**Background**

Fertility clinics inject a single sperm into an egg under a microscope. They want one matched workstation: an inverted microscope with two micromanipulators, their hand controls and pressure controls for both pipettes. A specialist maker will sell it through dealers, who install and service it. It is a premium product; steadiness and service matter more than the lowest cost. Volume is 200 stations a year.

**Goals**

- View eggs at 40, 100, 200 and 400 times, in relief, through plastic dishes. The eyepiece field is at least 20 mm, for eyes 55 to 68 mm apart. A camera shares the view.
- Move the dish at least 100 by 65 mm.
- Bring each pipette in over at least 20 mm per axis, at 1.2 mm/s or more. Releasing the control stops it.
- Work each tip over at least 8 mm per axis, settable to 15 µm or finer. One sideways hand movement sweeps at least 1.5 mm. Its reduction is adjustable from 16:1 or less to 140:1 or more.
- Hold a tip within 2 µm for a minute. Touching the controls must not shake it.
- Adjust the egg's suction by 1 µl or less. Vent the injecting pipette at once.
- Raise both tips at least 70 mm for a dish change, then return them to the low-power view.

**Constraints**

- Table space 1.2 by 1.0 m, height 750 mm, total mass 55 kg.
- Leave at least 40 mm above the stage for the pipettes.
- An accidental 15 N push on a pipette holder does no damage.
- 230 V mains, 160 W at most, including camera and dish warmer; earthed and fused.
- Clean laboratory at 20 to 26 °C.
- Interfaces: objectives with RMS thread, 45 mm parfocal, for a 180 mm tube lens; C-mount camera; 110 mm round warming insert; 1 mm glass capillaries.

**Design reasoning**

**Two scales of movement, and one clumsy hand**

The approach needs 20 mm at more than 1 mm/s. The injection needs micrometres and a hand that never touches the microscope. One drive does both badly, so each manipulator has three motor slides carrying three fine slides. The load cases are a 15 N knock on a holder, the manipulator's own weight, and everything above the dish being lifted away.

**Pipettes hang on the pillar that carries the lamp**

Manipulators on posts beside the stand would have to be drawn back one by one at each dish change. On the stage they would travel with the dish. I bolt both to the pillar that carries condenser and lamp, and hinge it to tilt back 30°. A tip 181 mm in front of the hinge and 17 mm above it rises 181 sin 30° − 17(1 − cos 30°) = 88 mm. At the rear top end of its travel, 165 mm in front of the hinge and 33 mm above it, it still rises 78 mm.

The 8 mm hinge pin runs in two bronze bushes. A cone-tipped screw draws the pillar onto its stop. The falling moment is an estimated 6.4 N·m; the damper takes only 3 N·m. It misses what is needed, so a hand must guide the pillar down. A damper that takes at least 6.4 N·m at a slow swing must replace it; it will be larger, and the pillar harder to raise. The foot's 16 mm bore has no room for it, so its place and its mounting have still to be worked out.

**A lamp lying down, an image carried forward**

A lamp house standing above the mirror would reach 565 + 250 = 815 mm. Laid behind it, with a mirror turning the beam down, it tops out at 656 mm. Steel shields enclose the 100 W bulb, and air rises between them and the walls.

The tube lens forms its image after about 189 mm, but the path from it to the binocular's seat is 95 + 372 = 467 mm. Two 125 mm relay lenses therefore carry the image on at 1:1. Each eyepiece pairs two 45 mm lenses 9 mm apart: 45²/(90 − 9) = 25 mm, or ten times. The camera sits directly in the tube lens's image. The selector's three places hold equal glass, so focus stays put.

Interference contrast suffers in plastic dishes. I use relief contrast instead, with four slits in a condenser turret, each turned and centred to its objective.

**Focus and condenser that stay where they are left**

Focus uses a rack, a 7 mm radius pinion and a 440:1 reducer: 2π × 7/440 = 0.1 mm per fine turn. Two 25 N wave springs at 25.8 mm radius hold about 260 N·mm at a friction of 0.2; the nosepiece group asks an estimated 74. The condenser has a belt, pinion and rack. Its two 60 N springs at 10.5 mm hold 250 N·mm against an estimated 83.

**A stage that passes the objectives**

Three aluminium plates are stacked on crossed roller ways, with gib screws to remove play. Racks would need tooth clearance; tensioned wires from two drums on one hanging stalk do not. The top plate is hollowed beneath to pass the objectives, which leaves a 3.4 mm roof and a 1.5 mm lip under the insert. What load these bear isn't shown and must be worked out before release; until then the middle of the stage is no place to lean.

**One motor slide, used six times**

Each slide has an M4 × 0.5 screw, geared 1:1 to a 10 mm gear motor. At 170 rpm it moves 170/60 × 0.5 = 1.4 mm/s; the vertical slide runs at twice that. At the clutch's 25 mN·m, with 0.9 gear and 0.15 screw efficiency, thrust is 0.025 × 0.9 × 0.15 × 2π/0.0005 = 42 N. I rate it at 20 N. The horizontal slides work against a backlash spring of up to about 5 N plus guide friction; the vertical one lifts little more than the fine drive, its clamp and the holder. The screw locks itself, so no brake is needed, and the operator watches the tip, so encoders would add little.

A 15 N push at the holder's front end, up to 190 mm in front of the lowest slide and 100 mm to its side, has a lever of 215 mm and gives 3.2 N·m. With about 0.4 from weight this makes 3.6, against 4.8 N·m for the two preloaded ball guides.

**Oil between hand and tip**

A mechanical link would carry the hand's shake, and powered fine axes would need precise sensing and control. I choose closed oil lines with identical cylinders at both ends, so the knob's stroke arrives unchanged. Rolling diaphragms avoid the stick and slip of sliding seals. A knob turn is 0.25 mm, with 25 marks of 10 µm.

The return spring gives 1.8 to 4.3 N. On the diaphragm's 28 mm² mean area this keeps the oil at 0.6 to 1.5 bar, so air is not drawn in during normal work.

A hanging lever shifts the X and Y master cylinders over their pistons, adding its movement to the knobs'. The hand is 80 mm below the pivot and a small ball sits 0.5 to 5.8 mm above it: 160:1 to 14:1. At 10° of tilt the tip moves 5.8 sin 10° = 1.0 mm each way.

**Pressure at the two pipettes**

The holding side has a 5 mm oil piston on a 0.5 mm thread: 9.8 µl a turn, so 1 µl takes about 37° of knob. The injecting side has a 10 mm air syringe with a three-way cock as its vent. At 79 µl a turn it is coarse and relies on the operator's feel. A collar on each holder restores its depth after a pipette change.

**Making 200 a year**

Base, front housing, tower, lamp head and joystick arms are sand-cast A356: die-casting tools would not pay back, and milling such bodies from solid wastes metal. They get 1° draft and machined joint faces, and all but the arms are hollowed by cores; dowels locate the three stand castings. Slide bodies, stage plates and pillar are milled 6061. Screws and pistons are turned from stainless steel or brass. Grips and most large plastic knobs are moulded ABS, with inserts or metal hubs where screws must hold. Boxes are laser-cut, bent steel.

Guides, roller ways, lenses, objectives, irises, diaphragms, motors, magnets and power modules are bought.

**Lines that survive the tilt**

Oil and injector tubes hang back in loops that pay out as the pillar swings. The six cables between units plug in at their boxes, and each kind has its own number of poles. The hand controls stand on two steel plates; the hanging joysticks and injectors hold by magnets, apart from the stand.

**Building and servicing**

Mirror, focus and selector go into the base first, then the nosepiece group, housing and tower. The stage follows, then pillar, condenser and lamp. Manipulators are built on the bench. Each oil line is crimped, filled and bled before its cylinders enter their sliders. One M4 cap screw frees the lamp door, which brings baffle and reflector with it and exposes the bulb. It needs a key, as a thumb screw would let anybody bare a hot bulb by hand.

**Check against the brief**

The model that follows still lacks three things that I call for in this text: the stronger damper, the oil lines' sleeves and a cure for a push away from a fine piston. These, the search for a maker of the 4x objective, and the open loads on the stage's thin roof and the upright fine slide's guide hold up its release.

- Magnification: met, 40 to 400 times. Relief contrast: to be tested at 100, 200 and 400 times; missed at 40 until a maker is found for the 4x objective with its modulator. Relief objectives are mostly sold from 10x up. Its slit takes the turret's fourth place, which left open would give only bright field; bright field is lost in return. Its relief must be tested too.
- Field: met, 22 mm stop; edge brightness to be tested. Eye distance: met, 50 to 76 mm. Shared camera view: met by the splitter.
- Dish travel: met, 114 by 75 mm.
- Approach: travel met, 22 mm per axis; 1.4 mm/s at the motor's rated speed, to be tested loaded. Stop on release: met, the sticks spring back and the vertical drive runs only while its button is held.
- Working travel: met, 10 mm, with 10 µm marks. Hand sweep: met, 2.0 mm. Reduction: met, 14:1 to 160:1 with the fingers 80 mm below the pivot.
- Tip within 2 µm: missed on paper, as bare oil lines follow the room's air. No shake: to be tested. Some 0.9 m of 1.2 mm bore and the two cylinders hold about 1.6 ml of oil; at 0.0007 per kelvin it shifts the tip about 40 µm per kelvin. Lines must be kept from draughts and the lamp. As 2 µm allows only 2/40 = 0.05 K in a minute, the lines must run in thick rubber sleeves, whose mass slows their warming. The sleeves must end short of the fine slides and the levers, on which they would drag. Their thickness, and clips that carry their weight while the pillar tilts, have still to be worked out, and the drift must be measured with a hand on the lever.
- Suction and vent: met.
- Tip lift: met, 78 mm at worst. Return to view: to be tested.
- Table: met, about 1.05 by 0.9 m with cables, but without the camera's supply and the warming insert's controller. Height: met, 656 mm.
- Mass: 48.5 kg estimated, to be weighed.
- Pipette room: the condenser's nose can stand 1 to 89 mm above the stage. Focus with 40 mm free depends on the bought lens: to be tested.
- 15 N push: missed on paper, for a push away from a fine piston. The motor slides' guides hold. The upright fine slide's guide sees about 15 × 0.143 = 2.1 N·m in roll against 2.3, too close to count as met: its maker must confirm its limits about all three axes, or a wider guide must replace it. A push straight toward a fine piston adds 15/28.3 = 0.53 MPa, or 5.3 bar, to as much as 1.5 bar from the spring. That makes 6.8 bar, which a proof at 5 bar would not cover, so lines and diaphragms are made and proved for 10 bar. The 3.2 bar left can bear 0.32 × 28.3 = 9 N, and the weight on the vertical slide is some 2 N. A push away from a fine piston can overcome its spring and unload the oil, after which the line may need bleeding. Each diaphragm only rests on its piston, so a push away parts the two. A return spring of over 15 N would prevent this, but under a 15 N push it brings the oil to 30/28.3 = 1.06 MPa, or 10.6 bar, so lines and diaphragms would have to bear more than 10 bar. Either that or a holder mount that yields first has to be worked out. The fine slides must then take 15 N from every side in a test, with no crease in a diaphragm and no air in the oil afterwards.
- Power: 101 W lamp at 85 % efficiency, 15 W of drives and 13 W of camera and warmer at 80 % give about 154 W; to be measured. Earth and fuses: fitted to both boxes; the supplies of camera and warmer are still to be chosen.
- Interfaces: met. RMS threads and a 180 mm tube lens; 45 mm objectives focus from 281 to 291 mm, round the glass at 287; C-mount at 17.5 mm; 110.2 mm stage bore; gaskets for 1 mm capillaries.
- Cleanliness: the motor slides have no seals, and only their gears are capped. They need careful wiping.
- Room at 20 to 26 °C: met for travel. The oil shifts a tip by 6 × 40 = 240 µm, which the knobs take back and which leaves 9.76 of the 10 mm.
- Cost: not costed.

design.py (build123d, millimetres) builds the pieces and their assembly, and ends with product, the parts list, where each made piece names the folder of its shop programs. Its other words: bodies: what moves as one, the first standing still; order: each copy with the way it comes from, and how far; show: about six seconds of the product at work; yearly: how many are made in a year; spec: the ratings, loads, sizes and flows of such a product. Part 1 of 6:

FILE: design.py
"""ICSI workstation: an inverted microscope with two micromanipulators, their joysticks, injectors and supplies.

The origin lies on the table under the optical axis. Pieces of one unit are drawn about that unit's origin.
"""

import functools
import math
from typing import NamedTuple

from build123d import *


X, Y, Z = Vector(1, 0, 0), Vector(0, 1, 0), Vector(0, 0, 1)
CUT = Mode.SUBTRACT
EDGE = 0.3  # lead-in on turned edges and seats
WAVE, WAVE_GAP = 0.5, 0.6  # a wave washer as drawn, and the gap that it presses in
PITCH = {1.6: 0.35, 2: 0.4, 2.5: 0.45, 3: 0.5, 4: 0.7, 5: 0.8, 6: 1, 8: 1.25, 10: 1.5, 12: 1.75}
CLEARANCE = {1.6: 1.8, 2: 2.2, 2.5: 2.7, 3: 3.4, 4: 4.5, 5: 5.5, 6: 6.6, 8: 9}
CAP_HEAD = {1.6: 3, 2: 3.8, 2.5: 4.5, 3: 5.5, 4: 7, 5: 8.5, 6: 10, 8: 13}
KEY = {1.6: 1.5, 2: 1.5, 2.5: 2, 3: 2.5, 4: 3, 5: 4, 6: 5, 8: 6}
CAP, BUTTON, PAN, SUNK, GRUB = "ISO4762", "ISO7380", "ISO7045", "ISO10642", "ISO4026"
ALU, CAST, BRASS, STAINLESS = "aluminium 6061-T6", "aluminium A356", "brass C360", "stainless steel 303"
SHEET_ALU, SHEET_STEEL, PLASTIC = "aluminium 5052-H32", "steel DC01", "ABS"
BLACK, SILVER, WHITE, IVORY = "#17181b anodised", "aluminium", "#e4e7e0 paint", "#dedccb paint"
BLACK_PAINT, BLACK_PLASTIC, BLACK_BRASS = "#1b1c1e paint", "#19191b plastic", "#1c1b1a blackened"


class Screws(NamedTuple):
    """Like screws: the seats of their heads, the way they point, and the thickness that they clamp."""
    m: float
    length: float
    seats: list
    way: Vector
    grip: float = 0
    kind: str = CAP

    def seen_from(self, place):
        """The same screws for a piece that stands at that place."""
        back = place.inverse()
        return self._replace(seats=[spot(back, p) for p in self.seats], way=heading(back, self.way))

    def on(self, place):
        """The screws of a piece that stands at that place."""
        return self.seen_from(place.inverse())


class Dowels(NamedTuple):
    """Like dowel pins: their middles lie in a joint face, and way points into the piece that they are pressed into."""
    d: float
    length: float
    seats: list
    way: Vector


class Flutes(NamedTuple):
    """Like flutes round the z axis: their diameter and number, the radius that their axes stand on, and their ends."""
    d: float
    count: int
    radius: float
    z: tuple


def spot(place, point):
    return (place * Pos(point)).position


def heading(place, way):
    return spot(place, way) - place.position


def aim(at, way, x=None):
    """The place whose z axis runs from at along way."""
    return Plane(origin=at, z_dir=way, x_dir=x).location


def polar(radius, angle, z=0):
    return Vector(radius * math.cos(math.radians(angle)), radius * math.sin(math.radians(angle)), z)


def both(half):
    return -half, half


def grid(xs, ys, zs):
    return [(x, y, z) for x in xs for y in ys for z in zs]


# ---------------------------------------------------------------- Sizes

# Stand
HALF, FOOT, BASE_TOP, REAR_TOP, DECK_TOP, STAND_TOP, WALL, BOSS, DRAFT = 68, 6, 122, 134, 192, 250, 12, 15, 1
SEAM_Y, SUPPORT_Y, TOWER_Y, REAR_Y, REAR_X = -148, -100, 60, 208, 111  # the stand's depth
TOE, SHOULDER = (-240, 20), (-170, 244)
FACE_SLOPE = math.degrees(math.atan2(SHOULDER[0] - TOE[0], SHOULDER[1] - TOE[1]))
PANEL = Pos(0, -217.4, 92.5) * Rot(90 - FACE_SLOPE, 0, 0)
PANEL_SIZE, PANEL_THICK, DIAL, BUTTON_AT, PILOT_AT = (47, 56), 3, (27, -22), (5, -41), (5, -29.5)
NECK_HALF, NECK_BORE, EYE_ANGLE, MIRROR_Z = 42, 34, 43, 24
NECK = Pos(0, -272, 278) * Rot(90 - EYE_ANGLE, 0, 0)
FEET = [*grid(both(50), [-218], [FOOT]), (-48, 185, FOOT), (90, 185, FOOT), (90, 85, FOOT), (-48, -60, FOOT)]
SUPPORT_SCREWS = Screws(6, 70, grid(both(55), [-134], [BASE_TOP + 58]), -Z, 58)
TOWER_SCREWS = Screws(6, 70, grid((-54, 97), (TOWER_Y + 14, REAR_Y - 14), [REAR_TOP + 58]), -Z, 58)
HOUSING_SCREWS = Screws(5, 30, grid(both(44), [SEAM_Y + 21], (140, 232)), -Y, 21)
SUPPORT_DOWELS = Dowels(5, 12, grid(both(60.5), [-110], [BASE_TOP]), -Z)
TOWER_DOWELS = Dowels(5, 12, grid((-61, 105), [134], [REAR_TOP]), -Z)
HOUSING_DOWELS = Dowels(5, 12, grid(both(44), [SEAM_Y], [218]), Y)
DECK_SIDE, DECK_PLATE, TOWER_WALL = 4.76, 12, 16
DECK_SCREWS = Screws(5, 30, grid((-40, 58), [SUPPORT_Y - 20], [DECK_TOP - DECK_PLATE / 2]), Y, 20)
COVER_SCREWS = Screws(3, 10, grid([HALF], (-60, 20), [DECK_TOP - DECK_PLATE / 2]), -X, DECK_SIDE, SUNK)
CHANGER_AT, GLAND_SEAT = (HALF, -74, 152), 3.5
PORT_COVER, PORT_PAD = ((5, 55), (14, BASE_TOP)), (81, (12, 55), (25, 90))
PORT_SCREWS = Screws(3, 10, grid([HALF + 2], [33], (40, 75)), -X, 5)
TOWER_HOLES = grid([78], [TOWER_Y], (148, 184))
TUBE_THREAD, TUBE_RELIEF = 32, 30.4  # M32 x 1 joins the optical tubes

# Light path and focus
PORT_Z, SELECTOR_PITCH, SELECTOR_X, CARRIER_X, BRIDGE, SELECTOR_ROD = 96, 25, 30, 51, 6, (-64, 104)
BRIDGE_SCREWS = Screws(4, 12, [(-58, -40, BASE_TOP + 3), (58, 48, BASE_TOP + 3)], -Z, 3)
MIRROR_SCREW = Screws(4, 10, [(0, 0, FOOT + 4.5)], Z, 4.5)
BRIDGE_DOWELS = Dowels(3, 8, [(-58.5, 40, BASE_TOP), (58.5, -48, BASE_TOP)], -Z)
MIRROR_DOWELS = Dowels(3, 8, grid(both(7.5), [7], [FOOT + 9]), -Z)
FOCUS_Y, FOCUS_Z, FOCUS_RANGE, FOCUS_X, FOCUS_BLOCK_Z = -90, 60, (-7, 3), 37.5, 186
PINION_TEETH, PINION_WIDTH, RACK_SIDE, RACK_LENGTH, RACK_TEETH = 28, 8, 7.938, 146, (48, 145)
PINION_RADIUS, FINE_TURN = 0.5 * PINION_TEETH / 2, 0.1
FOCUS_RATIO = round(2 * math.pi * PINION_RADIUS / FINE_TURN)
FOCUS_SEAT, COARSE_KNOB, FINE_KNOB, FOCUS_TUBE = 65, (77, 100), (101, 123), (7.938, 1.7)
SHAFT_BUSH, SHAFT_FLAT, THRUST_WASHER, TUBE_SEAT = (5.5, 6), 1.5, 0.8, 3.4
FOCUS_TUBE_END = FINE_KNOB[0] - THRUST_WASHER - 0.1
REDUCER_FOOT = 15
REDUCER_SCREWS = Screws(4, 14, grid([0], (FOCUS_Y - 9, FOCUS_Y + 9), [FOOT + 4.5]), Z, REDUCER_FOOT - FOOT - 4.5)
RACK_SCREWS = Screws(3, 14, grid([-RACK_SIDE / 2], [RACK_SIDE / 2 - 0.5], (5, 15)), X, RACK_SIDE)
NOSE_TILT, NOSE_CONE, NOSE_SEAT, NOSE_BASE, NOSE_TOP, RMS, RMS_PITCH = 15, 104, 243, 88, 103.5, 20.32, 0.7056
NOSE = Pos(0, 0, NOSE_SEAT - NOSE_CONE) * Rot(0, NOSE_TILT, 0)
NOSE_SEATS = [Rot(0, 0, 60 * k) * Rot(0, -NOSE_TILT, 0) * Pos(0, 0, NOSE_CONE) for k in range(6)]
NOSE_DIMPLES = [polar(39, 60 * k - 70, NOSE_BASE) for k in range(len(NOSE_SEATS))]
GUIDE_HEIGHT, GUIDE_BLOCK = 13, 22.5
CARRIAGE_Y = (SUPPORT_Y + GUIDE_HEIGHT, SUPPORT_Y + GUIDE_HEIGHT + 12)
NOSE_ARM_SCREWS = Screws(4, 16, grid((8, 20), [CARRIAGE_Y[0] + 4.5], [NOSE_BASE - 7]), Y, 7.5)
BLOCK_SCREWS = Screws(3, 8, grid(both(10), both(10), [GUIDE_HEIGHT + 5]), -Z, 5)
FOCUS_GUIDE = aim((FOCUS_X, SUPPORT_Y, FOCUS_BLOCK_Z), Y, Z)
SELECTOR_GUIDE = aim((SELECTOR_X, 0, BASE_TOP), -Z, Y)
RACK_PITCH = math.pi * 0.5
FOCUS_RACK = Pos(FOCUS_X - 13.5 - RACK_SIDE / 2, FOCUS_Y + PINION_RADIUS, FOCUS_Z + 72 * RACK_PITCH) * Rot(0, 180, 0)
RACK_BACK = PINION_RADIUS + RACK_SIDE - 0.5 + 0.04  # from a pinion's axis to the pin behind its rack, which keeps them in mesh
FOCUS_BACKING = Vector(FOCUS_RACK.position.X, FOCUS_Y + RACK_BACK + 5, FOOT + 0.5)

# Binocular, on the neck's face
EYE_ARM, EYE_FOLD, MOST_FOLD, HEAD_PLATE, PRISM_TOP, SLEEVE_TOP, EYEPIECE_D = 38, 41, 49, 8, 72, 98, 30  # the eyes stand 50 to 76 apart
HUB_D, HUB_PITCH, HUB_GAP, JOURNAL, JOURNAL_LENGTH, KEEPER, PLATE_RECESS = 33, 29.5, 0.2, 24.1, 9, 3, 1.7
PRISM, LARGE_PRISM, PRISM_Z, BEAM, LIGHT_TUBE, LIGHT_BORE = 14, 20, 10.5, 13, 18, 16.2  # the beam widens from 7 to 19 mm through them
HUB_Z = (PRISM_TOP - 2 * HUB_PITCH, PRISM_TOP - HUB_PITCH)
PRISM_BELLY = (22.8, 36)  # radius and height of a point on each barrel's curve; the two stay apart when folded to their stop
FOLD_PIN, DIOPTRE, DIOPTRE_THREAD, DIOPTRE_PITCH = 14.3, 3, 36, 1.5  # 3 mm are 5 dioptres
HEAD_SCREWS = Screws(4, 10, grid(both(21), [-13], [3.5]), -Z, 3.5)

# Lenses, placed by their focal lengths. The tube lens forms one image on the camera's sensor and one in the base;
# two like lenses relay this at 1:1 to the field stops, and each eyepiece's pair (25 mm together) enlarges it ten times
TUBE_F, RELAY_F, EYE_F, GLASS_SHIFT = 180, 125, 45, 1 - 1 / 1.517  # each mm of N-BK7 moves an image back by so much
LENS_EDGE, LENS_MIDDLE, FIELD_NUMBER, FIELD_STOP, EYE_LENSES = 4, 2.6, 22, -10, (10, 19)
PORT_X, CAMERA_FACE, C_MOUNT, CAMERA_FOCUS = HALF - 2, 82, 17.526, 3
TUBE_REACH = TUBE_F + SELECTOR_PITCH * GLASS_SHIFT
TUBE_LENS_Z = round(PORT_Z + TUBE_REACH - (PORT_X + CAMERA_FACE + C_MOUNT), 1)
FIRST_IMAGE = TUBE_REACH - (TUBE_LENS_Z - MIRROR_Z) - (NECK.position - Z * MIRROR_Z).length  # along the neck, from its face
RELAY_Z = (round(FIRST_IMAGE + RELAY_F, 1), round(SLEEVE_TOP + FIELD_STOP + EYE_ARM - (2 * PRISM + LARGE_PRISM) * GLASS_SHIFT - RELAY_F, 1))
RELAY_SCREWS = Screws(3, 12, grid(both(26), [SEAM_Y - 5], [181]), Y, 5)

# Stage
LOWER_Z, MIDDLE_Z, TOP_Z, STAGE_Y = (250, 261), (262, 274), (275, 287), (-122, 118)
LOWER_HALF, MIDDLE_HALF, TOP_HALF, STAGE_SHIFT, STAGE_TRAVEL = 112, 130, 137, -6, (114, 75)
TOP_AT = Pos(STAGE_SHIFT, 0, 0)
WAY_LENGTH, WAY_SIDE, Y_WAY, X_WAY, INSERT_D, INSERT = 200, 8, 101, 106, 110, 1.9
Y_WAYS = [Rot(0, 0, turn) * aim((Y_WAY, 0, LOWER_Z[1] - 3.5), Z, Y) for turn in (0, 180)]
X_WAYS = [Rot(0, 0, turn) * Pos(0, -X_WAY, MIDDLE_Z[1] - 3.5) for turn in (0, 180)]
WAY_SCREWS = Screws(3, 10, grid(both(80), [4.3], [4.5]), -Z, 4.5)
RUNNER_SCREWS = Screws(3, 10, grid(both(70), [-4.3], [WAY_SIDE + 5]), -Z, 5)
LOWER_SCREWS = Screws(6, 16, [*grid(both(35), [-113], [LOWER_Z[0] + 4.5]), *grid((-40, 70), [100], [LOWER_Z[0] + 4.5])], -Z, 4.5)
OBJECTIVE_ROOM = (104, 80)  # under the top plate; it passes the objectives beside the one in use over the whole travel
Y_STOP, X_STOP = Screws(4, 6, [(-60, 0, LOWER_Z[1])], -Z), Screws(4, 6, [(-30, OBJECTIVE_ROOM[1] + 7, MIDDLE_Z[1])], -Z)
STALK, BAR_Z, BAR_END, BAR_FLOOR, STALK_END, DRUM_D = (197, -12), (252, 266), 271, 260, 72, 14
BAR_SCREWS = Screws(4, 14, grid([122], (-75, -45, 25), [BAR_Z[0] + 4.5]), Z, MIDDLE_Z[0] - BAR_Z[0] - 4.5)
WIRE_BEND, X_WIRE, Y_WIRE, TAKE_UP = 5.3, BAR_FLOOR + 2.5, LOWER_Z[0] - 2, 1.5  # a wire's radius on a pulley, and the wires' heights
X_PULLEY = Screws(3, 10, [(139, STALK[1] - 7, X_WIRE + 2)], -Z, 4.5, BUTTON)
TENSION_PULLEY = Screws(3, 16, [(BAR_END - 8, STALK[1] - 7, X_WIRE + 2)], -Z, X_WIRE + 2 - BAR_Z[0], BUTTON)
Y_PULLEYS = Screws(3, 12, grid([122], (STALK[1] - 12, STALK[1] + 12), [Y_WIRE - 2]), Z, BAR_Z[0] - Y_WIRE + 2, BUTTON)
Y_ANCHORS = [Pos(Y_PULLEYS.seats[0][0] - WIRE_BEND, STALK[1] + y, Y_WIRE) for y in both(70)]  # in line with the pulleys' rims
ANCHOR_SCREWS = Screws(3, 10, grid((-8.3, -14.3), [0], [-3]), Z, 5)
X_ANCHOR, WING_TOP = (201, STALK[1] - 7 - WIRE_BEND), 291
ANCHOR_CLAMP = Screws(2, 6, [(0, 0, X_WIRE - 0.25)], Z, 0.5)
GIB_SCREWS = Screws(2.5, 4, grid((-70, 0, 70), [-WAY_SIDE - 4], [WAY_SIDE - 1.4]), Y, kind=GRUB)  # set one running way of each pair to no play
WING_SCREWS = Screws(3, 8, grid([TOP_HALF - 8], (-60, 0, 60), [TOP_Z[1] + 2.2]), -Z, 2.2, BUTTON)
EDGE_SCREWS = Screws(3, 5, grid(both(TOP_HALF - 7), STAGE_Y[:1], [TOP_Z[1] - 5]), Y, 0, BUTTON)
WING_END, WING_FRONT, CLIP_HOLES = (198, 220), -31, grid(both(94), [-100], TOP_Z[1:])
WING_END_SCREWS = Screws(3, 5, grid((208, 215), [WING_FRONT], [279]), Y, 0, BUTTON)

# Pillar, lamp and condenser
PILLAR_HALF, PILLAR_Y, PILLAR_Z, HINGE, PILLAR_TILT, KNUCKLE = 42, (156, 206), (262, 484), (181, 272), 30, 21
DAMPER_HALF, HINGE_FLANGE, LOCK_Y, LOCK_THREAD, LOCK_DROP = 15, 1.5, 163.5, 11, 0.2
PILLAR_TOE = 2.5  # set back, so that it swings clear of the stage at the rear end of its travel
FORK = (-KNUCKLE - HINGE_FLANGE, KNUCKLE + HINGE_FLANGE + WAVE_GAP)
FOOT_SCREWS = Screws(6, 16, grid(both(29), (PILLAR_Y[0] + 10, PILLAR_Y[1] - 10), [STAND_TOP + 5]), -Z, 5)
PILLAR_COVER_SCREWS = Screws(3, 6, grid(both(37), [PILLAR_Y[1] + 1.52], (305, 455)), -Y, 1.52, BUTTON)
ARM_Z, KNOB_Y, PINION_Y, KNOB_Z, BELT_X, LIFT_RACK_X, KNOB_X = (484, 522), -52, 92, 500, 31, -30, (50, 103)
ARM_SCREWS = Screws(5, 30, grid(both(28), (PILLAR_Y[0] + 9, PILLAR_Y[1] - 9), [ARM_Z[0] + 20]), -Z, 20)
HEAD_Y, HEAD_BROW, HEAD_TOP, HEAD_RIDGE, LAMP_Z = (-63, 116), 543, 599, 15, 565
LAMP_HEAD_SCREWS = Screws(4, 30, [(-33, -30, ARM_Z[1] - 21), (0, 108, ARM_Z[1] - 21)], Z, 21)
TRIM_SCREWS = Screws(3, 5, grid(both(35), [HEAD_Y[0] + 1], [534]), Y, 0, BUTTON)
COLLECTOR_SCREW = Screws(4, 14, [(0, HEAD_Y[1] - 6, LAMP_Z + 32)], -Z, kind=GRUB)
FILTER_Y, MIRROR_BRACKET_SCREWS = (42, 50, 58, 66), Screws(3, 8, grid([-27], (-6, 6), [ARM_Z[1] + 4]), -Z, 4)
HOUSE, HOUSE_WALL, HOUSE_Y, HOUSE_Z, GRILLE = (101.6, 114.3), 3.175, 136, (537, 656), 6.35
HOUSE_AT = Pos(0, HOUSE_Y + HOUSE[1] / 2, 0)
GRILLE_SCREWS = Screws(3, 8, grid(both(30), [HOUSE[1] / 2], [GRILLE / 2]), -Y, HOUSE_WALL, BUTTON)
GRILLE_Z = (HOUSE_Z[0], HOUSE_Z[1] - 14)
LINER, SHIELD_X, SHIELD_REAR, BAFFLE_X, BAFFLE_FRONT, BULB_Y = 1.21, 36, 4, 33, -38.5, -26  # inside the lamp house
SOCKET_SCREWS = Screws(3, 6, grid([SHIELD_X + LINER], (BULB_Y - 11, BULB_Y + 11), [LAMP_Z]), -X, LINER, BUTTON)
TERMINAL_SCREWS = Screws(3, 10, grid([40], (21, 35), [0]), Z, GRILLE, BUTTON)
LINER_POSTS = [(x, LAMP_Z + 25) for x in both(25)]
LAMP_LEAD = (HOUSE[0] / 2, 40, 563)
DOOR, DOOR_HALF, DOOR_Z, WINDOW_Z, DOOR_SCREW_Z = 3.04, 44, (543.5, 634), (545, 616), 624  # the bulb's door in the rear wall
DOOR_DOWELS = Dowels(3, 6, grid(both(40), [HOUSE[1] / 2], [550]), Y)
LIFT_RANGE, LIFT_BLOCK_Z, CONDENSER_ARM = (-56, 32), 417.5, (431, 444)
LIFT_GUIDE = aim((0, PILLAR_Y[0], LIFT_BLOCK_Z), -Y, Z)
LIFT_RACK = Pos(LIFT_RACK_X, PINION_Y + PINION_RADIUS, KNOB_Z - 54 * RACK_PITCH)
LIFT_BACKING = Vector(-PILLAR_HALF, PINION_Y + RACK_BACK + 2.5, KNOB_Z)
TURRET_Y, TURRET_Z, TURRET_PLATE, CONDENSER_NOSE, SLIDER, FILTER_PLATE = 36, (391, 405), 5, 344, 6.35, 4.76
TURRET_DIMPLES = [polar(26, 90 * k + 45, TURRET_Z[1]) for k in range(4)]
CONDENSER_D, CONDENSER_BORE, DOVETAIL, CENTRING, FLANGE = 64, 27, 44, 1, 6  # the dovetail floats 1 mm each way
CENTRING_SEATS = [aim(polar(DOVETAIL / 2 - 2.5, angle, sum(CONDENSER_ARM) / 2), polar(1, angle)) for angle in (25, 155, 270)]
SLIDER_HALF, SLIDER_TRAVEL, IRIS_D, IRIS_SWING, TURRET_KEY = 20, 30, 36, 18, (7.5, 2)
TURRET_SCREW = Screws(5, 12, [(0, TURRET_Y, TURRET_Z[0] - TURRET_PLATE)], Z, TURRET_PLATE)
GUARD_R, GUARD_ANGLE = (64.6, 68), 35
GUARD_SCREWS = [Screws(2, 3, [polar(GUARD_R[1], angle - 90, TURRET_Z[0] + 6) + Y * TURRET_Y], polar(1, angle + 90), 0, PAN) for angle in both(28)]
ADAPTER_Y, ADAPTER_Z = (146, 156), (323, 360)
ADAPTER_SCREWS = Screws(6, 12, grid(both(27), [ADAPTER_Y[0] + 6], [336]), Y, 4)
LEG_Y = (ADAPTER_Y[0] - 8, ADAPTER_Y[0])
LEG_SCREWS = Screws(4, 16, grid([53], LEG_Y[:1], (340, 351)), Y, 8)
BRACKET_SCREWS = Screws(3, 16, [(85, LEG_Y[0], 309), (88, LEG_Y[0], 302)], Y, 8)
LEFT_LEG, LEFT_BRACKET = (Pos(0, sum(y), 0) * Rot(0, 0, 180) for y in (LEG_Y, ADAPTER_Y))  # both are turned over

# Coarse slide: x along its travel, the gears at +x, the slider on top
COARSE_TRAVEL, COARSE_LEAD = 22, 0.5
COARSE_END, COARSE_WALL, COARSE_SIDE, COARSE_FLOOR, COARSE_TOP, COARSE_FACE = 28.5, 5, 11, 9.7, 25.5, 29
COARSE_ROOM = COARSE_END - COARSE_WALL
GEAR_MODULE, GEAR_TEETH, GEAR_WIDTH = 0.5, 24, 2.5
MOTOR_D, MOTOR_LENGTH, MOTOR_Z = 10, 32, 6.5
SCREW_Z = MOTOR_Z + GEAR_MODULE * GEAR_TEETH
WAY_Y, WAY_HEIGHT, WAY_BLOCK, SPRING_SEAT = 6.8, 4.5, 11.7, 1.5  # two ball guides with two blocks each
COARSE_SPRING = dict(wire=0.45, outer=6, active_coils=17, free_length=52, fitted_length=COARSE_ROOM + SPRING_SEAT)
COARSE_RAIL_SCREWS = Screws(1.6, 8, grid((-18, -6, 6, 18), [0], [3.5]), Z, COARSE_FLOOR - 3.5)
COARSE_BLOCK_SCREWS = Screws(1.6, 4, grid(both(2.25), [0], [COARSE_FLOOR + WAY_HEIGHT + 2.4]), -Z, 2.4)  # they end 0.5 over the rail
COARSE_WAYS, COARSE_BLOCKS = [Pos(0, y, 0) for y in both(WAY_Y)], [Pos(x, 0, 0) for x in both(6.5)]
SLIDER_END, SLIDER_PLATE = COARSE_ROOM - COARSE_TRAVEL / 2, 16.8
END_PLATE, SCALE_PLATE, CAP_HEIGHT, CAP_WIDTH, SADDLE = 1.52, 0.91, 6, 20, 4.5
GEAR_X = COARSE_END + 2
GEAR_SCREW = Screws(2, 2.5, [(4, 0, 6.5)], -X, kind=GRUB)
MOTOR_SCREW = Screws(3, 5, [(12, -MOTOR_D / 2 - 5, MOTOR_Z)], Y, kind=GRUB)
CAP_SCREWS = Screws(2, 12, grid([COARSE_END + END_PLATE + CAP_HEIGHT], both(7.5), [(MOTOR_Z + SCREW_Z) / 2]), -X, END_PLATE + CAP_HEIGHT)
SCALE_SCREWS = Screws(1.6, 3, grid(both(COARSE_END - COARSE_WALL / 2), [-COARSE_SIDE - SCALE_PLATE], (2.5, 16.5)), Y, SCALE_PLATE, PAN)
SLIDER_SCREWS = Screws(2.5, 5, grid(both(14.5), [0], [COARSE_FACE + 2]), -Z, 2)
BODY_SCREWS = Screws(2.5, 6, grid([0], both(7.5), [-2]), Z, 2)

# Hydraulic cylinder, z from its mouth inward, and fine slide, x along its travel
FINE_TRAVEL, FINE_LEAD = 10, 0.25
CYLINDER_D, CYLINDER_BORE, CYLINDER_LENGTH, NIPPLE, RING_D, RING_LENGTH, SKIN, RIM = 11, 7, 17, 4, 9.2, 8, 0.5, 1
PISTON_D, PISTON_IN = 5, 8.5
NIPPLE_BORE, BLEED_SCREW = 1, Screws(2, 2, [(CYLINDER_D / 2 - 0.15, 0, CYLINDER_LENGTH - 3)], -X, kind=GRUB)
FINE_SIDE, FINE_FLOOR, FINE_GUIDE, FINE_AXIS, FINE_TOP, FINE_FACE = 8, 3.5, 4.5, 17, 22.5, 25
FINE_SLIDER = CYLINDER_LENGTH / 2
FINE_ROOM, FINE_WALL = (-FINE_SLIDER - FINE_TRAVEL / 2, FINE_SLIDER + 13), 4
FINE_SPRING = dict(wire=0.5, outer=6.5, active_coils=10, free_length=25, fitted_length=13)
MINI_RAIL_SCREWS = Screws(2, 4, grid(both(10), [0], [2]), Z, FINE_FLOOR - 2)
MINI_BLOCK_SCREWS = Screws(2, 4, grid([0], both(4.75), [FINE_FLOOR + FINE_GUIDE + 2]), -Z, 2)  # in the block's flanges, beside the rail
CYLINDER_SCREW = Screws(2, 2.5, [(4, -FINE_SIDE, FINE_AXIS)], Y, kind=GRUB)
FINE_BASE_SCREWS = Screws(2, 5, [(-5.5, 5.5, 2), (5.5, -5.5, 2)], -Z, 2)
ON_FACE = Pos(0, 0, FINE_FACE)

# Manipulator, x from its own middle
SENSE = {"left": -1, "right": 1}
MANIPULATOR_X, HOLDER_SLOPE, BAR_DROP = {"right": 113, "left": -102}, {"right": 35, "left": 30}, {"right": 0, "left": 12}
HOLDER_OUT = {"right": 104, "left": 122}  # from the tilt axis to the holder's rear end
RAIL_Z, RAIL_TOP, RAIL_Y, COARSE_Y, LIFT_Y, LIFT_Z = 314, 322, (146, 206), 174, 136, 381
COARSE_X_AT = Pos(0, COARSE_Y, RAIL_TOP)
STACK_TOP = RAIL_TOP + 2 * COARSE_FACE + SADDLE
COARSE_Y_AT = aim((0, COARSE_Y, STACK_TOP), -Z, Y)
COARSE_Z_AT = aim((0, LIFT_Y, LIFT_Z), -Y, Z)
RAIL_SCREWS = Screws(3, 10, grid(both(5.5), [RAIL_Y[0] + 5], [RAIL_Z + 4]), -Z, 4)
CLAMP_Y, MOUNT_X, FINE_Y, FINE_Z = 95, 30, 66, 353
KEYWAY, THUMB_LENGTH = 2.5, 8.5  # from the rod's axis to the floor of its keyway, and the screw that reaches it
ROD_SET = {"right": 0, "left": -3}  # of the fine drive's rod in its clamp: the left drive so passes the condenser's turret
DRIVE_THUMB = aim((0, CLAMP_Y, LIFT_Z + KEYWAY), Z)
FINE_Z_AT = aim((MOUNT_X, FINE_Y, FINE_Z), -X, Z)
FINE_Y_AT = FINE_Z_AT * ON_FACE * Rot(0, 0, 90)
FINE_X_AT = Pos(-4, 43, 370)
BAR_Y, BAR_SCREW_Z, SWING_Y, TILT_Z, BAR_FOOT, BAR_TOP = 31, 397.5, 16, 368, (384, 388), 414
BAR_SCREW = Screws(3, 8, [(0, BAR_Y - 3, BAR_SCREW_Z)], Y, 3, BUTTON)
HOLDER_D, HOLDER_LENGTH, PIPETTE_OUT, HOLDER_CAP, HOLDER_BOSS = 4, 140, 25, 12, 12
# The joints that are set by hand turn until the holder meets something, and the holder slides until its collar stops it, with the pipette on the glass
SWING, TILT, HOLDER_SLIDE = {"right": (-85, 65), "left": (-65, 137)}, {"right": (-79, 101), "left": (-86, 97)}, {"right": 79.5, "left": 94.5}

# On the table
PLATE, PLATE_SIZE = 4.76, (114, 109)
PLATES = {"left": Pos(-341, -101) * Rot(0, 0, 35), "right": Pos(396, -145) * Rot(0, 0, -27)}
HANGING = {"left": Pos(-277, -47, PLATE) * Rot(0, 0, 28), "right": Pos(322, -104, PLATE) * Rot(0, 0, -26)}
STICKS = {"left": Pos(-372, -154, PLATE) * Rot(0, 0, 29), "right": Pos(454, -171, PLATE) * Rot(0, 0, -13)}
INJECTORS = {"left": Pos(-310, -130, PLATE) * Rot(0, 0, 34), "right": Pos(383, -207, PLATE) * Rot(0, 0, -15)}
SUPPLY_AT, CONTROL_AT = Pos(484, 33, 3) * Rot(0, 0, 9), Pos(10, 262, 3)  # the control box stands behind the microscope

# Hanging joystick, from the foot of its column; the head is drawn from the lever's axis
COLUMN_D, COLUMN_TOP, COLUMN_RING, ARM_TOP, REACH = 50, 55, 10, 166, 68
PIVOT_Z, BALL_D, BALL_TOP, BALL_ROOM, BALL_NECK, LEVER_TILT, SEAT_D = 104, 18, 5.6, 12.5, 10, 10, 23
SMALL_BALL, OFFSET, STEM_D, BLADE = 4.5, (0.5, 5.8), 5, (2, 2.6)  # the hand is 80 mm under the pivot: 160:1 to 14:1, and 2 mm at the tip
RATIO_Z, RATIO_RING, RATIO_TRAVEL = 86.5, (17, 5.5), OFFSET[1] - OFFSET[0]
Z_MOUTH, HOSE_BEND = Pos(0, 0, 47.5), 7  # the Z line rises from its ferrule and bends out of the lever on this radius
HOSE_Z = Z_MOUTH.position.Z + CYLINDER_LENGTH + NIPPLE + HOSE_BEND
LEVER_TOP, NECK_END = RATIO_Z - RATIO_RING[1] / 2 - RATIO_TRAVEL, HOSE_Z - 5
HEAD_SIDE, HEAD_FRONT, HEAD_FLOOR, HEAD_STEP, HEAD_CROWN, HEAD_LENGTH, HEAD_RISE = 23, -20, 109, 149, 159, (-46, 13), -11
X_MASTER = aim((0, 0, 141.5), -Z, X)  # each master points the way its slave does, so that the tip follows the hand
Y_MASTER = aim((0, -27, HEAD_CROWN), -Z, Y)
# The X spindle passes through the head in front of its master and has a knob on each side; its nut reaches across to the piston
X_AXIS = aim((0, -12.5, X_MASTER.position.Z - FINE_AXIS), X, Y)
X_REACH, X_GUIDE, X_NUT, SPINDLE_PLATE, SPINDLE_BOSS = -X_AXIS.position.Y, 6.5, (-18, -15, -12), 3, 8.7
SPINDLE_PLATE_SCREWS = Screws(3, 8, [(-3, 8, HEAD_SIDE + SPINDLE_PLATE), (21.5, -7.5, HEAD_SIDE + SPINDLE_PLATE)], -Z, SPINDLE_PLATE, SUNK)
X_ENDS = [X_AXIS * Rot(turn, 0, 0) for turn in (180, 0)]
BUSH_Z, SPINDLE_END, SPINDLE_COLLAR, PIN_TIP = (-16.5, -5.5), -27.5, -7, 2.5
COLUMN_SCREW = Screws(8, 40, [(0, 0, COLUMN_TOP - 14)], Z, 14 + COLUMN_RING)
HEAD_ARM_SCREWS = Screws(3, 12, [(-6, -5, HEAD_STEP + 7), (6, 7, HEAD_STEP + 7)], -Z, 7)
ARM_TOP_SCREWS = Screws(3, 6, grid(both(6), [0], [ARM_TOP - 3.5]), -Z)
ARM_CAP_SCREW = Screws(4, 6, [(0, -47, ARM_TOP - 3.2)], -Z, 0, BUTTON)
SOCKET_FIXING = Screws(2.5, 12, grid(both(16.3), both(6), [HEAD_FLOOR - 7]), Z, 7)
FINGER_SCREWS = Screws(2, 6, [(-5.5, 5.5, FINE_FACE + 3), (5.5, -5.5, FINE_FACE + 3)], -Z, 3, PAN)
MASTER_KNOB_SCREW = Screws(3, 8, [(10, 0, SPINDLE_END + 3)], -X, kind=GRUB)

# Injectors, z along the barrel toward its nose
MAGNET_BASE, CRADLE_GAP, INJECTOR_Z, INJECTOR_TILT = (19, 24, 32), 13, 57, 8
MAGNET_ROTOR = (-MAGNET_BASE[0], 0, 17)
BARREL_AT = Pos(0, 0, INJECTOR_Z) * Rot(INJECTOR_TILT - 90, 0, 0)
CRADLE_SCREW = Screws(5, 10, [(0, 0, MAGNET_BASE[2] + 4)], -Z, 4, BUTTON)
OIL_STROKE, OIL_BORE, AIR_STROKE, AIR_BORE = 20, 5, 40, 10
INJECTOR_KNOB_SCREW = Screws(3, 8, [(11, 0, 0)], -X, kind=GRUB)
TIE_RODS = grid(both(10.5), [0], [34])  # their corners swing 0.7 clear of the glass
OIL_NOSE, FILL_PORT, LUER_END, COCK_Z = 51, Vector(0, 8, 42.5), 100, 106
FILL_SCREW = Screws(3, 6, [FILL_PORT + Y], -Y, 1)

# Boxes
SHEET, BEND_R, BOARD_SPACER = 1.21, 1.21, 10
STICK_BOX, STICK_TOP, STICK_BASE, SPEED_AT, STICK_LAMP = (35, (-30, 70)), 40, 4.76, (0, 50), (24, 56)
STICK_TOP_SCREWS = Screws(2.5, 6, grid(both(14), both(14), [STICK_TOP]), -Z, SHEET, PAN)
STICK_BASE_SCREWS = Screws(2.5, 10, [(-14, -14, 3), (14, 14, 3)], Z, STICK_BASE, PAN)
STICK_BOARD, STICK_BOARD_AT, STICK_BOARD_HOLES = (28, 17), Pos(0, 44, 3 + STICK_BASE + BOARD_SPACER), [(-23.5, -12), (23.5, 12)]
CONTROL, SUPPLY = (102, 135, 59), (37.5, 212, 122)
DRIVER_BOARD, DRIVER_AT, DRIVER_HOLES = (50, 40), Pos(-40, 80, SHEET + BOARD_SPACER), [(-45, -35), (45, -35), (-45, 35), (45, 35)]


# ---------------------------------------------------------------- Features

PIECES, MAKERS, FEATURES = {}, {}, []


class Bore(NamedTuple):
    """A round feature. kind: drill, flat, ream, sink, tap, or outside thread or knurl."""
    kind: str
    d: float
    at: Vector
    way: Vector
    depth: float
    through: bool = False
    pitch: float = 0
    lead_in: float = 0


def piece(name, material=None, finish=None, **words):
    """Lists a piece, made or bought, and keeps its bores and its turned blank with its shape."""
    def listed(make):
        @functools.cache
        @functools.wraps(make)
        def built():
            FEATURES.clear()
            shape = make()
            shape.features, shape.label = list(FEATURES), name
            return shape

        folder = {} if "bought" in words else {"folder": name.lower().replace(" ", "_")}
        PIECES[name] = {**folder, **{k: v for k, v in (("material", material), ("finish", finish)) if v}, **words}
        MAKERS[name] = built
        return built
    return listed


def outline(points, r=0):
    """A sketch through (u, v) or (u, v, corner radius)."""
    with BuildSketch() as sketch:
        Polygon(*[p[:2] for p in points], align=None)
        for p in points:
            if radius := p[2] if len(p) > 2 else r:
                fillet(sketch.vertices().sort_by_distance((*p[:2], 0))[0], radius)
    face = sketch.face()
    return face if face.normal_at().Z > 0 else -face


def across(axis, at):
    """The sketch plane square to an axis: (y, z) for x, (x, z) for y, (x, y) for z."""
    return {"x": Plane.YZ.offset(at), "y": Plane.XZ.offset(-at), "z": Plane.XY.offset(at)}[axis]


def prism(points, axis, span, r=0, mode=Mode.ADD, taper=0):
    """An outline, extruded along an axis from span[0] to span[1]."""
    way = {"x": X, "y": Y, "z": Z}[axis] * math.copysign(1, span[1] - span[0])
    face = across(axis, span[0]) * (outline(points, r) if isinstance(points, list) else points)
    face = face if face.normal_at().dot(way) > 0 else -face
    return extrude(face, abs(span[1] - span[0]), taper=taper, mode=mode)


def corners(u, v):
    return [(u[0], v[0]), (u[1], v[0]), (u[1], v[1]), (u[0], v[1])]


def block(x, y, z, r=0, axis="z", mode=Mode.ADD, taper=0):
    """A box between limits, its edges along the axis rounded."""
    u, v, span = {"x": (y, z, x), "y": (x, z, y), "z": (x, y, z)}[axis]
    return prism(corners(u, v), axis, span, r, mode, taper)


def pocket(x, y, z, r=0, axis="z", taper=0):
    return block(x, y, z, r, axis, CUT, taper)


def slot(a, b, width, axis, span, mode=CUT):
    """A round-ended slot or bar between two centres."""
    with BuildSketch() as sketch:
        SlotCenterPoint(((a[0] + b[0]) / 2, (a[1] + b[1]) / 2), b, width)
    return prism(sketch.face(), axis, span, mode=mode)


def rod(d, at, way, length, mode=Mode.ADD):
    with Locations(aim(at, way)):
        Cylinder(d / 2, length, align=(Align.CENTER, Align.CENTER, Align.MIN), mode=mode)


def tube(d, wall, z):
    with BuildPart() as part:
        rod(d, Z * z[0], Z, z[1] - z[0])
        if wall:
            rod(d - 2 * wall, Z * z[0], Z, z[1] - z[0], CUT)
    return part.part


def spun(points, places, mode=Mode.ADD):
    """A (diameter, z) outline, revolved at each place."""
    solid = Solid.revolve(Plane.XZ * outline([(d / 2, *rest) for d, *rest in points]), 360, Axis.Z)
    add([place * solid for place in places], mode=mode)


def turned(outside, inside=(), edge=EDGE, balls=()):
    """A lathe piece. Outside and bore are (diameter, z) from the lower end up; square outer edges are broken.

    balls: (diameter, z of the centre, height of the zone) of spherical parts; a negative diameter is a socket.
    """
    ring = [*outside, *reversed(inside or [(0, outside[0][1]), (0, outside[-1][1])])]
    ring = [Vector(d / 2, z) for d, z in ring]
    ring = [p for k, p in enumerate(ring) if (p - ring[k - 1]).length > 1e-6]
    broken = []
    for before, p, after in zip(ring[-1:] + ring, ring, ring[1:] + ring[:1]):
        a, b = p - before, after - p
        hidden = (round(2 * p.X, 6), round(p.Y, 6)) in [(round(d, 6), round(z, 6)) for d, z in inside] and outside[0][1] < p.Y < outside[-1][1]
        square = a.normalized().cross(b.normalized()).Z > 0.95 and p.X > 0.8 and min(a.length, b.length) >= 2.5 * edge > 0 and not hidden
        broken += [p - a.normalized() * edge, p + b.normalized() * edge] if square else [p]
    solid = Solid.revolve(Plane.XZ * outline([(p.X, p.Y) for p in broken]), 360, Axis.Z)
    for d, z, zone in balls:
        reach = math.degrees(math.asin(zone / abs(d)))
        ball = Pos(0, 0, z) * Solid.make_sphere(abs(d) / 2, angle1=-reach, angle2=reach)
        solid = solid + ball if d > 0 else solid - ball
    FEATURES.append(solid)
    add(solid)


def steps(z, *pairs):
    """(diameter, z) corners of a stepped outline that starts at z, from (diameter, end) pairs."""
    starts = [z, *(end for _, end in pairs)]
    return [corner for (d, end), start in zip(pairs, starts) for corner in ((d, start), (d, end))]


def blank(part):
    """Notes the piece as it leaves the lathe or the mould."""
    FEATURES.append(part.solid())


def knurled(d, z):
    FEATURES.append(Bore("knurl", d, Z * z[0], Z, z[1] - z[0]))


def drill_point(d):
    return d / 2 / math.tan(math.radians(59))


def drilled(d, points, way, depth, through=True, kind="drill", lead_in=0):
    """Holes from the points along way; blind drilled ones end in the drill's point."""
    FEATURES.extend(Bore(kind, d, Vector(p), way, depth, through, 0, lead_in) for p in points)
    tip = drill_point(d) if kind == "drill" and not through else 0
    mouth = [(d + 2 * lead_in, 0), (d, lead_in)] if lead_in else [(d, 0)]
    spun([(0, 0), *mouth, (d, depth), (0, depth + tip)], [aim(p, way) for p in points], CUT)


def reamed(d, points, way, depth, through=True, lead_in=EDGE):
    drilled(d, points, way, depth, through, "ream", lead_in)


def counterbored(d, points, way, depth):
    drilled(d, points, way, depth, False, "flat")


def tapped(m, points, way, depth, through=False, pitch=0):
    """Threads at their major diameter; a blind one is drilled two pitches deeper."""
    pitch = pitch or PITCH[m]
    FEATURES.extend(Bore("tap", m, Vector(p), way, depth, through, pitch) for p in points)
    core, end = m - pitch, depth + 2 * pitch
    foot = [(0, depth)] if through else [(core, depth), (core, end), (0, end + drill_point(core))]
    spun([(0, 0), (m, 0), (m, depth), *foot], [aim(p, way) for p in points], CUT)


def threaded(m, z, pitch=0, kind="thread"):
    """A thread on the lathe's axis, from its open end z[0] to z[1]; kind tap for one in a bore that is already drawn."""
    FEATURES.append(Bore(kind, m, Z * z[0], Z * math.copysign(1, z[1] - z[0]), abs(z[1] - z[0]), kind == "tap", pitch or PITCH[m]))


def clear(screws, sink=0, skip=0, depth=None):
    """Clearance holes for screws, with counterbores sink deep; skip: what lies between their heads and this piece."""
    seats = [Vector(p) + screws.way * skip for p in screws.seats]
    if sink:
        counterbored(CAP_HEAD[screws.m] + 0.5, [p - screws.way * sink for p in seats], screws.way, sink)
    if screws.kind == SUNK:
        head = 2.24 * screws.m
        FEATURES.extend(Bore("sink", head, p, screws.way, head / 2) for p in seats)
        spun([(0, 0), (head, 0), (0, head / 2)], [aim(p, screws.way) for p in seats], CUT)
    drilled(CLEARANCE[screws.m], seats, screws.way, depth or screws.grip - skip)


def thread(screws, through=0):
    """The tapped holes of screws: blind, or through a wall of that thickness."""
    depth = through or screws.length - screws.grip + 1.6 * PITCH[screws.m]
    tapped(screws.m, [Vector(p) + screws.way * screws.grip for p in screws.seats], screws.way, depth, bool(through))


def dowel_holes(dowels, tight=True):
    """Reamed holes: a press fit in the piece that keeps the pins, a slip fit in the other."""
    reamed(dowels.d + (-0.02 if tight else 0.02), dowels.seats, dowels.way * (1 if tight else -1), dowels.length / 2 + 1, False)


def female(screws, depth):
    """The threads of a bought piece that these screws go into."""
    mouths = [Vector(p) + screws.way * screws.grip for p in screws.seats]
    return [{"male": False, "d": screws.m, "pitch": PITCH[screws.m], "from": tuple(p), "to": tuple(p + screws.way * depth)} for p in mouths]


def flutes(d, count, radius, z, slope=0):
    """Grip flutes round the z axis, from z[0] to z[1]; slope follows a cone."""
    cutter = Pos(radius, 0, z[0]) * Rot(0, slope, 0) * Solid.make_cylinder(d / 2, z[1] - z[0])
    add([Rot(0, 0, 360 * (k + 0.5) / count) * cutter for k in range(count)], mode=CUT)


def tooth_gaps(module, teeth, z, backlash=0.05):
    """Involute gaps, 20 degrees, cut round the z axis; a tooth stands on +x."""
    pitch = module * teeth / 2
    base, root, tip = pitch * math.cos(math.radians(20)), pitch - 1.25 * module, pitch + module + 0.1

    def half_gap(r):
        roll = math.acos(min(base / r, 1))
        return math.degrees((math.pi * module / 2 + backlash) / (2 * pitch) + math.tan(roll) - roll - 0.0149)

    low, middle = max(base, root), 180 / teeth
    flanks = [[polar(r, middle + s * half_gap(r)) for r in (low, pitch, tip)] for s in (-1, 1)]
    feet = [polar(root, middle + s * half_gap(low)) for s in (-1, 1)] if low > root else []
    with BuildSketch() as gap:
        with BuildLine():
            for flank in flanks:
                ThreePointArc(*flank)
            Line(flanks[0][2], flanks[1][2])
            Polyline(flanks[0][0], *feet, flanks[1][0])
        make_face()
    cutter = Solid.extrude(Pos(0, 0, z[0]) * gap.face(), Z * (z[1] - z[0]))
    add([Rot(0, 0, 360 * k / teeth) * cutter for k in range(teeth)], mode=CUT)


# ---------------------------------------------------------------- Standard parts

def screw_name(screws):
    """Lists the standard screw, and gives its name."""
    kind, m, length = screws.kind, screws.m, screws.length
    name = {CAP: "Cap screw", BUTTON: "Button screw", PAN: "Pan screw", SUNK: "Countersunk screw", GRUB: "Set screw"}[kind] + f" M{m:g}x{length:g}"
    if name not in PIECES:
        @piece(name, bought=f"{kind} M{m:g}x{length:g}")
        def make_screw():
            head = {CAP: [(CAP_HEAD[m], 0), (CAP_HEAD[m], 0.9 * m), (CAP_HEAD[m] - 0.2 * m, m)], BUTTON: [(1.9 * m, 0), (1.9 * m, 0.1 * m), (0.8 * m, 0.55 * m)],
                    PAN: [(1.9 * m, 0), (1.9 * m, 0.35 * m), (1.2 * m, 0.8 * m)], SUNK: [(2.24 * m, 0)], GRUB: []}[kind]
            neck, top = -0.62 * m if kind == SUNK else 0, head[-1][1] if head else 0
            with BuildPart() as screw:
                spun([(0, -length), (0.76 * m, -length), (m, 0.12 * m - length), (m, neck), *head, (0, top)], [Location()])
                with BuildSketch(Plane.XY.offset(top)):
                    RegularPolygon({CAP: KEY[m], GRUB: 0.5 * m}.get(kind, 0.62 * m) / 2, 6, major_radius=False)
                extrude(amount=-0.4 * m, mode=CUT)
            return screw.part
    return name


def ring(name, bore, outside, width, shift=0, **words):
    """Lists a bought part that is a plain ring or disc, standing on z = shift."""
    @piece(name, **words)
    def make_ring():
        with BuildPart() as part:
            with BuildSketch(Plane.XY.offset(shift)):
                Circle(outside / 2)
                if bore:
                    Circle(bore / 2, mode=CUT)
            extrude(amount=width)
        return part.part
    return make_ring


def dowel_name(d, length):
    """Lists the standard dowel pin, and gives its name."""
    name = f"Dowel pin {d:g}x{length:g}"
    if name not in PIECES:
        ring(name, 0, d, length, bought=f"ISO2338 {d:g}x{length:g}")
    return name


def brick(name, x, y, z, **words):
    """Lists a bought part that is a plain block."""
    @piece(name, **words)
    def make_brick():
        with BuildPart() as part:
            block(x, y, z)
        return part.part

def lens(name, d, thickness, bought):
    @piece(name, "glass", "clear", bought=bought)
    def make_lens():
        with BuildPart() as part:
            with BuildSketch(Plane.XZ):
                with BuildLine():
                    Polyline((0, 0), (d / 2, 0), (d / 2, thickness))
                    TangentArc((0, thickness + d / 12), (d / 2, thickness), tangent=(1, 0))
                    Line((0, thickness + d / 12), (0, 0))
                make_face()
            revolve(axis=Axis.Z)
        return part.part


def o_ring(name, bore, cord):
    @piece(name, "rubber NBR", "black rubber", bought=f"ORING {bore}x{cord}")
    def make_o_ring():
        with BuildPart() as part:
            Torus((bore + cord) / 2, cord / 2)
        return part.part


def bearing(number, bore, inner, race, outside, width):
    ring(f"Bearing {number} inner ring", bore, inner, width, bought=f"BEARING {number}")
    ring(f"Bearing {number} outer ring", race, outside, width, bought=f"BEARING {number}")


bearing(683, 3, 4.3, 4.7, 7, 3)
ring("Wave washer M4", 4.3, 9, WAVE, bought="DIN137 M4")
for size, inner, outer, newtons in ((4, 4.3, 9, 20), (5, 5.3, 12, 20), (8, 8.4, 16, 40), (10, 9.8, 15, 20), (12, 13, 24, 30), (17, 17, 22.5, 15), (18, 18, 24, 60), (48, 48, 55, 25)):
    ring(f"Wave spring {size}", inner, outer, WAVE_GAP, bought=f"wave spring washer {inner} x {outer}, free height 1.4, {newtons} N at {WAVE_GAP}",
         material="stainless spring steel 301", finish="steel", flexible=True)


# ---------------------------------------------------------------- The assembly bench

PLACES, BODIES, FLOWS = {}, {"frame": []}, []
LISTS = {key: [] for key in ("joins", "joints", "stops", "couples", "followers", "drives", "springs", "bends", "slings", "cables", "tools", "beside")}


class Bench:
    """Puts the copies of one unit together in that unit's own coordinates, and notes their order, bodies and joints."""

    def __init__(self, place=Location(), body="frame", order=None):
        self.place, self.body, self.order = place, body, [] if order is None else order

    def at(self, place=Location(), body=None):
        """The same work, in other coordinates or on another body."""
        return Bench(self.place * place, body or self.body, self.order)

    def aside(self, place=Location(), body=None):
        """A group that is built aside, and fitted as one."""
        return Bench(self.place * place, body or self.body)

    def point(self, p):
        return [round(v, 4) for v in spot(self.place, p)]

    def way(self, way):
        return [round(v, 6) for v in heading(self.place, way)]

    def copy(self, name, place=Location(), body=None):
        PLACES.setdefault(name, []).append(self.place * place)
        copy = f"{name}-{len(PLACES[name])}"
        BODIES.setdefault(body or self.body, []).append(copy)
        return copy

    def step(self, copies, way, travel=None, **words):
        self.order.append({"put": copies, **({"from": self.way(way), "travel": travel or 60} if way else {}), **words})
        return copies

    def put(self, name, way=Z, place=Location(), body=None, travel=None, **words):
        return self.step([self.copy(name, place, body)], way, travel, **words)[0]

    def unit(self, fixed, moving, body, way, place=Location(), shift=Location(), travel=None):
        """A bought unit that moves: its fixed part on this body, its moving part on the other."""
        return self.step([self.copy(fixed, place), self.copy(moving, place * shift, body)], way, travel)

    def screw(self, screws, body=None, sunk=0):
        return self.step([self.copy(screw_name(screws), aim(p, -screws.way), body) for p in screws.seats], -screws.way, screws.length + sunk + 1)

    def dowel(self, dowels, to, travel=None):
        """Presses the pins half way into a copy."""
        name, way = dowel_name(dowels.d, dowels.length), -dowels.way
        pins = self.step([self.copy(name, aim(Vector(p) - way * dowels.length / 2, way)) for p in dowels.seats], way, travel or dowels.length)
        for pin in pins:
            self.join(pin, to, "press")
        return pins

    def fit(self, group, name, way, travel=None):
        self.order.append({"group": name, "steps": group.order})
        self.step(["@" + name], way, travel)

    def join(self, a, b, how):
        LISTS["joins"].append([a, b, how])

    def fix(self, name, to, how, way=Z, place=Location(), body=None, travel=None):
        """Puts a copy, and joins it to one that is there."""
        copy = self.put(name, way, place, body, travel)
        self.join(copy, to, how)
        return copy

    def joint(self, name, kind, moves, at, axis, limits=None, on=None, **words):
        LISTS["joints"].append({"name": name, "type": kind, "on": on or self.body, "moves": moves, "at": self.point(at), "axis": self.way(axis),
                                **({"range": list(limits)} if limits else {}), **words})

    def stops(self, joint, limits, *pairs):
        LISTS["stops"] += [{"joint": joint, "at": at, "between": list(pair)} for at, pair in zip(limits, pairs * 2)]

    def couple(self, follows, drive, between, **words):
        LISTS["couples"].append({"follows": follows, "drive": drive, **({"between": list(between)} if between else {}), **words})

    def end(self, p, way=None, body=None):
        """A point on a cable's way."""
        return [body or self.body, self.point(p), *([self.way(way)] if way else [])]


def cable(d, finish, *through):
    LISTS["cables"].append({"d": d, "finish": finish, "through": list(through)})


def wires(row, *through, pins=(-1, 1)):
    """Wires of 1 mm, side by side along row; the last end goes to the pins of a plug, which lie so far from its middle."""
    for k, (pin, colour) in enumerate(zip(pins, ("red", "black", "yellow", "blue", "white"))):
        asides = [1.4 * (k - (len(pins) - 1) / 2)] * (len(through) - 1) + [pin]
        cable(1, colour + " plastic", *[[body, [v + aside * r for v, r in zip(p, row)], *way] for aside, (body, p, *way) in zip(asides, through)])


PLUNGER, DIMPLE, BALL_OUT = "spring plunger M4 x 9 with 2.5 mm ball, 9 to 14 N, with locking patch", 1.8, 0.39


@piece("Plunger", finish="blackened steel", bought=PLUNGER, threads=[{"male": True, "d": 4, "pitch": 0.7, "from": (0, 0, -9.1), "to": (0, 0, -0.1)}])
def make_plunger():
    """The face that its ball runs on is z = 0."""
    with BuildPart() as part:
        turned(steps(-9.1, (4, -0.1)), steps(-9.1, (0, -3.2), (2.56, -0.1)))
    return part.part


@piece("Plunger ball", finish="steel", bought=PLUNGER)
def make_plunger_ball():
    with BuildPart() as part:
        with Locations((0, 0, BALL_OUT - 1.26)):
            Sphere(1.25)
    return part.part


def detent(g, name, track):
    """A plunger whose ball clicks into the dimples of a track. Gives the pair that holds."""
    ball = g.unit("Plunger", "Plunger ball", name, -Z, travel=15)[1]
    g.joint(name, "slide", name, (0, 0, 0), Z, (-BALL_OUT - 0.1, 0.01))
    LISTS["followers"].append({"joint": name, "between": [ball, track], "toward": 1})
    return [ball, track]


def dimples(points, way):
    drilled(DIMPLE, points, way, 1, False)


# ---------------------------------------------------------------- Stand

def notched(x, y, notch, r=6):
    """A rectangle whose corners leave room for bosses."""
    (x0, x1), (y0, y1) = x, y
    return outline([(x0 + notch, y0), (x1 - notch, y0), (x1 - notch, y0 + notch), (x1, y0 + notch), (x1, y1 - notch), (x1 - notch, y1 - notch),
                    (x1 - notch, y1), (x0 + notch, y1), (x0 + notch, y1 - notch), (x0, y1 - notch), (x0, y0 + notch), (x0 + notch, y0 + notch)], r)


def tub(plan, z, r):
    """A drafted body from its parting z[0] to z[1], where its edge is rounded."""
    with BuildPart() as part:
        prism(plan, "z", z, taper=DRAFT)
        if r:
            fillet(part.edges().group_by(Axis.Z)[0 if z[1] < z[0] else -1], r)
    return part.part


def tub_core(plan, z, r):
    """The sand core of a casting that is open at z[0], with its print."""
    bounds = plan.bounding_box()
    seat = outline(corners((bounds.min.X - 1, bounds.max.X + 1), (bounds.min.Y - 1, bounds.max.Y + 1)), 4)
    return tub(plan, z, r) + tub(seat, (z[0], z[0] + math.copysign(25, z[0] - z[1])), 0)


def as_cast(outside, core):
    add(outside)
    add(core, mode=CUT)


def sided(profile, half, r, taper=DRAFT):
    """A body through a side profile, drafted both ways from the middle, its side edges rounded."""
    with BuildPart() as part:
        extrude(Plane.YZ * outline(profile), half, both=True, taper=taper)
        if r:
            sides = part.edges().group_by(Axis.X)
            fillet(sides[0] + sides[-1], r)
    return part.part


def housing_outside():
    """The front housing as it leaves the sand, with stock on its rear and neck faces."""
    back, stock = SEAM_Y + 14, 2.5
    chin, brow = (spot(NECK, (0, y, stock)) for y in both(33))
    with BuildPart() as part:
        add(sided([(TOE[0] + 1, FOOT - 0.6, 9), (back, FOOT - 0.6), (back, SHOULDER[1]), (*SHOULDER, 9), (*TOE, 10)], HALF, 7))
        add(sided([(-188, 164), (-213, 194, 30), (chin.Y, chin.Z, 3), (brow.Y, brow.Z, 3), (-236, 300, 20), (-153, 243), (-153, 164)], NECK_HALF, 2))
        prism([(-100, SEAM_Y + 1), (0, SEAM_Y + 3), (100, SEAM_Y + 1), (100, 0), (-100, 0)], "z", (0, 300), mode=CUT)
        pocket((HALF + 0.5, HALF - 1.5), (-206, -188), (38, 60), 3, "x", 10)  # finger recess
    return part.part


def housing_core():
    """The housing's hollow, with prints through its rear opening, the panel's window and the neck's bore."""
    with BuildPart() as part:
        add(sided([(-229, 16, 6), (SEAM_Y - 15, 16, 6), (SEAM_Y - 15, 208, 4), (-174, 208, 4)], HALF - 7, 3))
        add(sided([(-182, 172, 5), (-274, 259, 5), (-249, 285, 5), (SEAM_Y - 13, 234, 5), (SEAM_Y - 13, 172, 5)], NECK_HALF - 8, 3))
        add(sided([(SEAM_Y - 20, 28, 6), (SEAM_Y + 35, 28, 6), (SEAM_Y + 35, 200, 6), (SEAM_Y - 20, 200, 6)], 32, 0))
        add(PANEL * Solid.extrude(Pos(0, 0, -14) * outline(corners(both(PANEL_SIZE[0] - 6), both(PANEL_SIZE[1] - 6)), 6), Z * 42))
        add(NECK * Solid.make_cylinder(14, 56, Plane.XY.offset(-27)))
    return part.part


@piece("Front housing", CAST, WHITE)
def make_front_housing():
    with BuildPart() as part:
        as_cast(housing_outside(), housing_core())
        pocket(both(100), (SEAM_Y, 0), (0, 300))
        add(NECK * Solid.make_box(100, 100, 10, Plane((-50, -50, 0))), mode=CUT)
        add(PANEL * Solid.extrude(Pos(0, 0, -PANEL_THICK) * outline(corners(both(PANEL_SIZE[0] + 0.4), both(PANEL_SIZE[1] + 0.4)), 5.4), Z * 6), mode=CUT)
        counterbored(NECK_BORE, [NECK.position], heading(NECK, -Z), 4)
        counterbored(26, [(x, y, FOOT - 1) for x, y, _ in FEET[:2]], Z, 3)
        thread(HOUSING_SCREWS)
        dowel_holes(HOUSING_DOWELS, False)
        thread(HEAD_SCREWS.on(NECK))
    return part.part


def base_casting():
    """The outside of the base as it is cast, and its core."""
    plan = outline([(-HALF, SEAM_Y + 0.5, 4), (HALF, SEAM_Y + 0.5, 4), (HALF, TOWER_Y, 4), (REAR_X, TOWER_Y), (REAR_X, REAR_Y), (-HALF, REAR_Y)], 9)
    x, rear, front, back = HALF - WALL - 2, REAR_X - WALL, SEAM_Y + WALL, REAR_Y - WALL
    room = outline([(-41, front), (41, front), (41, front + BOSS), (x, front + BOSS), (x, TOWER_Y + WALL), (rear - BOSS, TOWER_Y + WALL), (rear - BOSS, TOWER_Y + WALL + BOSS),
                    (rear, TOWER_Y + WALL + BOSS), (rear, back - BOSS), (rear - BOSS, back - BOSS), (rear - BOSS, back), (-41, back), (-41, back - BOSS), (-x, back - BOSS),
                    (-x, TOWER_Y + WALL + BOSS), (-41, TOWER_Y + WALL + BOSS), (-41, TOWER_Y), (-x, TOWER_Y), (-x, front + BOSS), (-41, front + BOSS)], 6)
    return tub(plan, (REAR_TOP + 2, FOOT), 1.2), tub_core(room, (REAR_TOP + 2, FOOT + 11), 3)
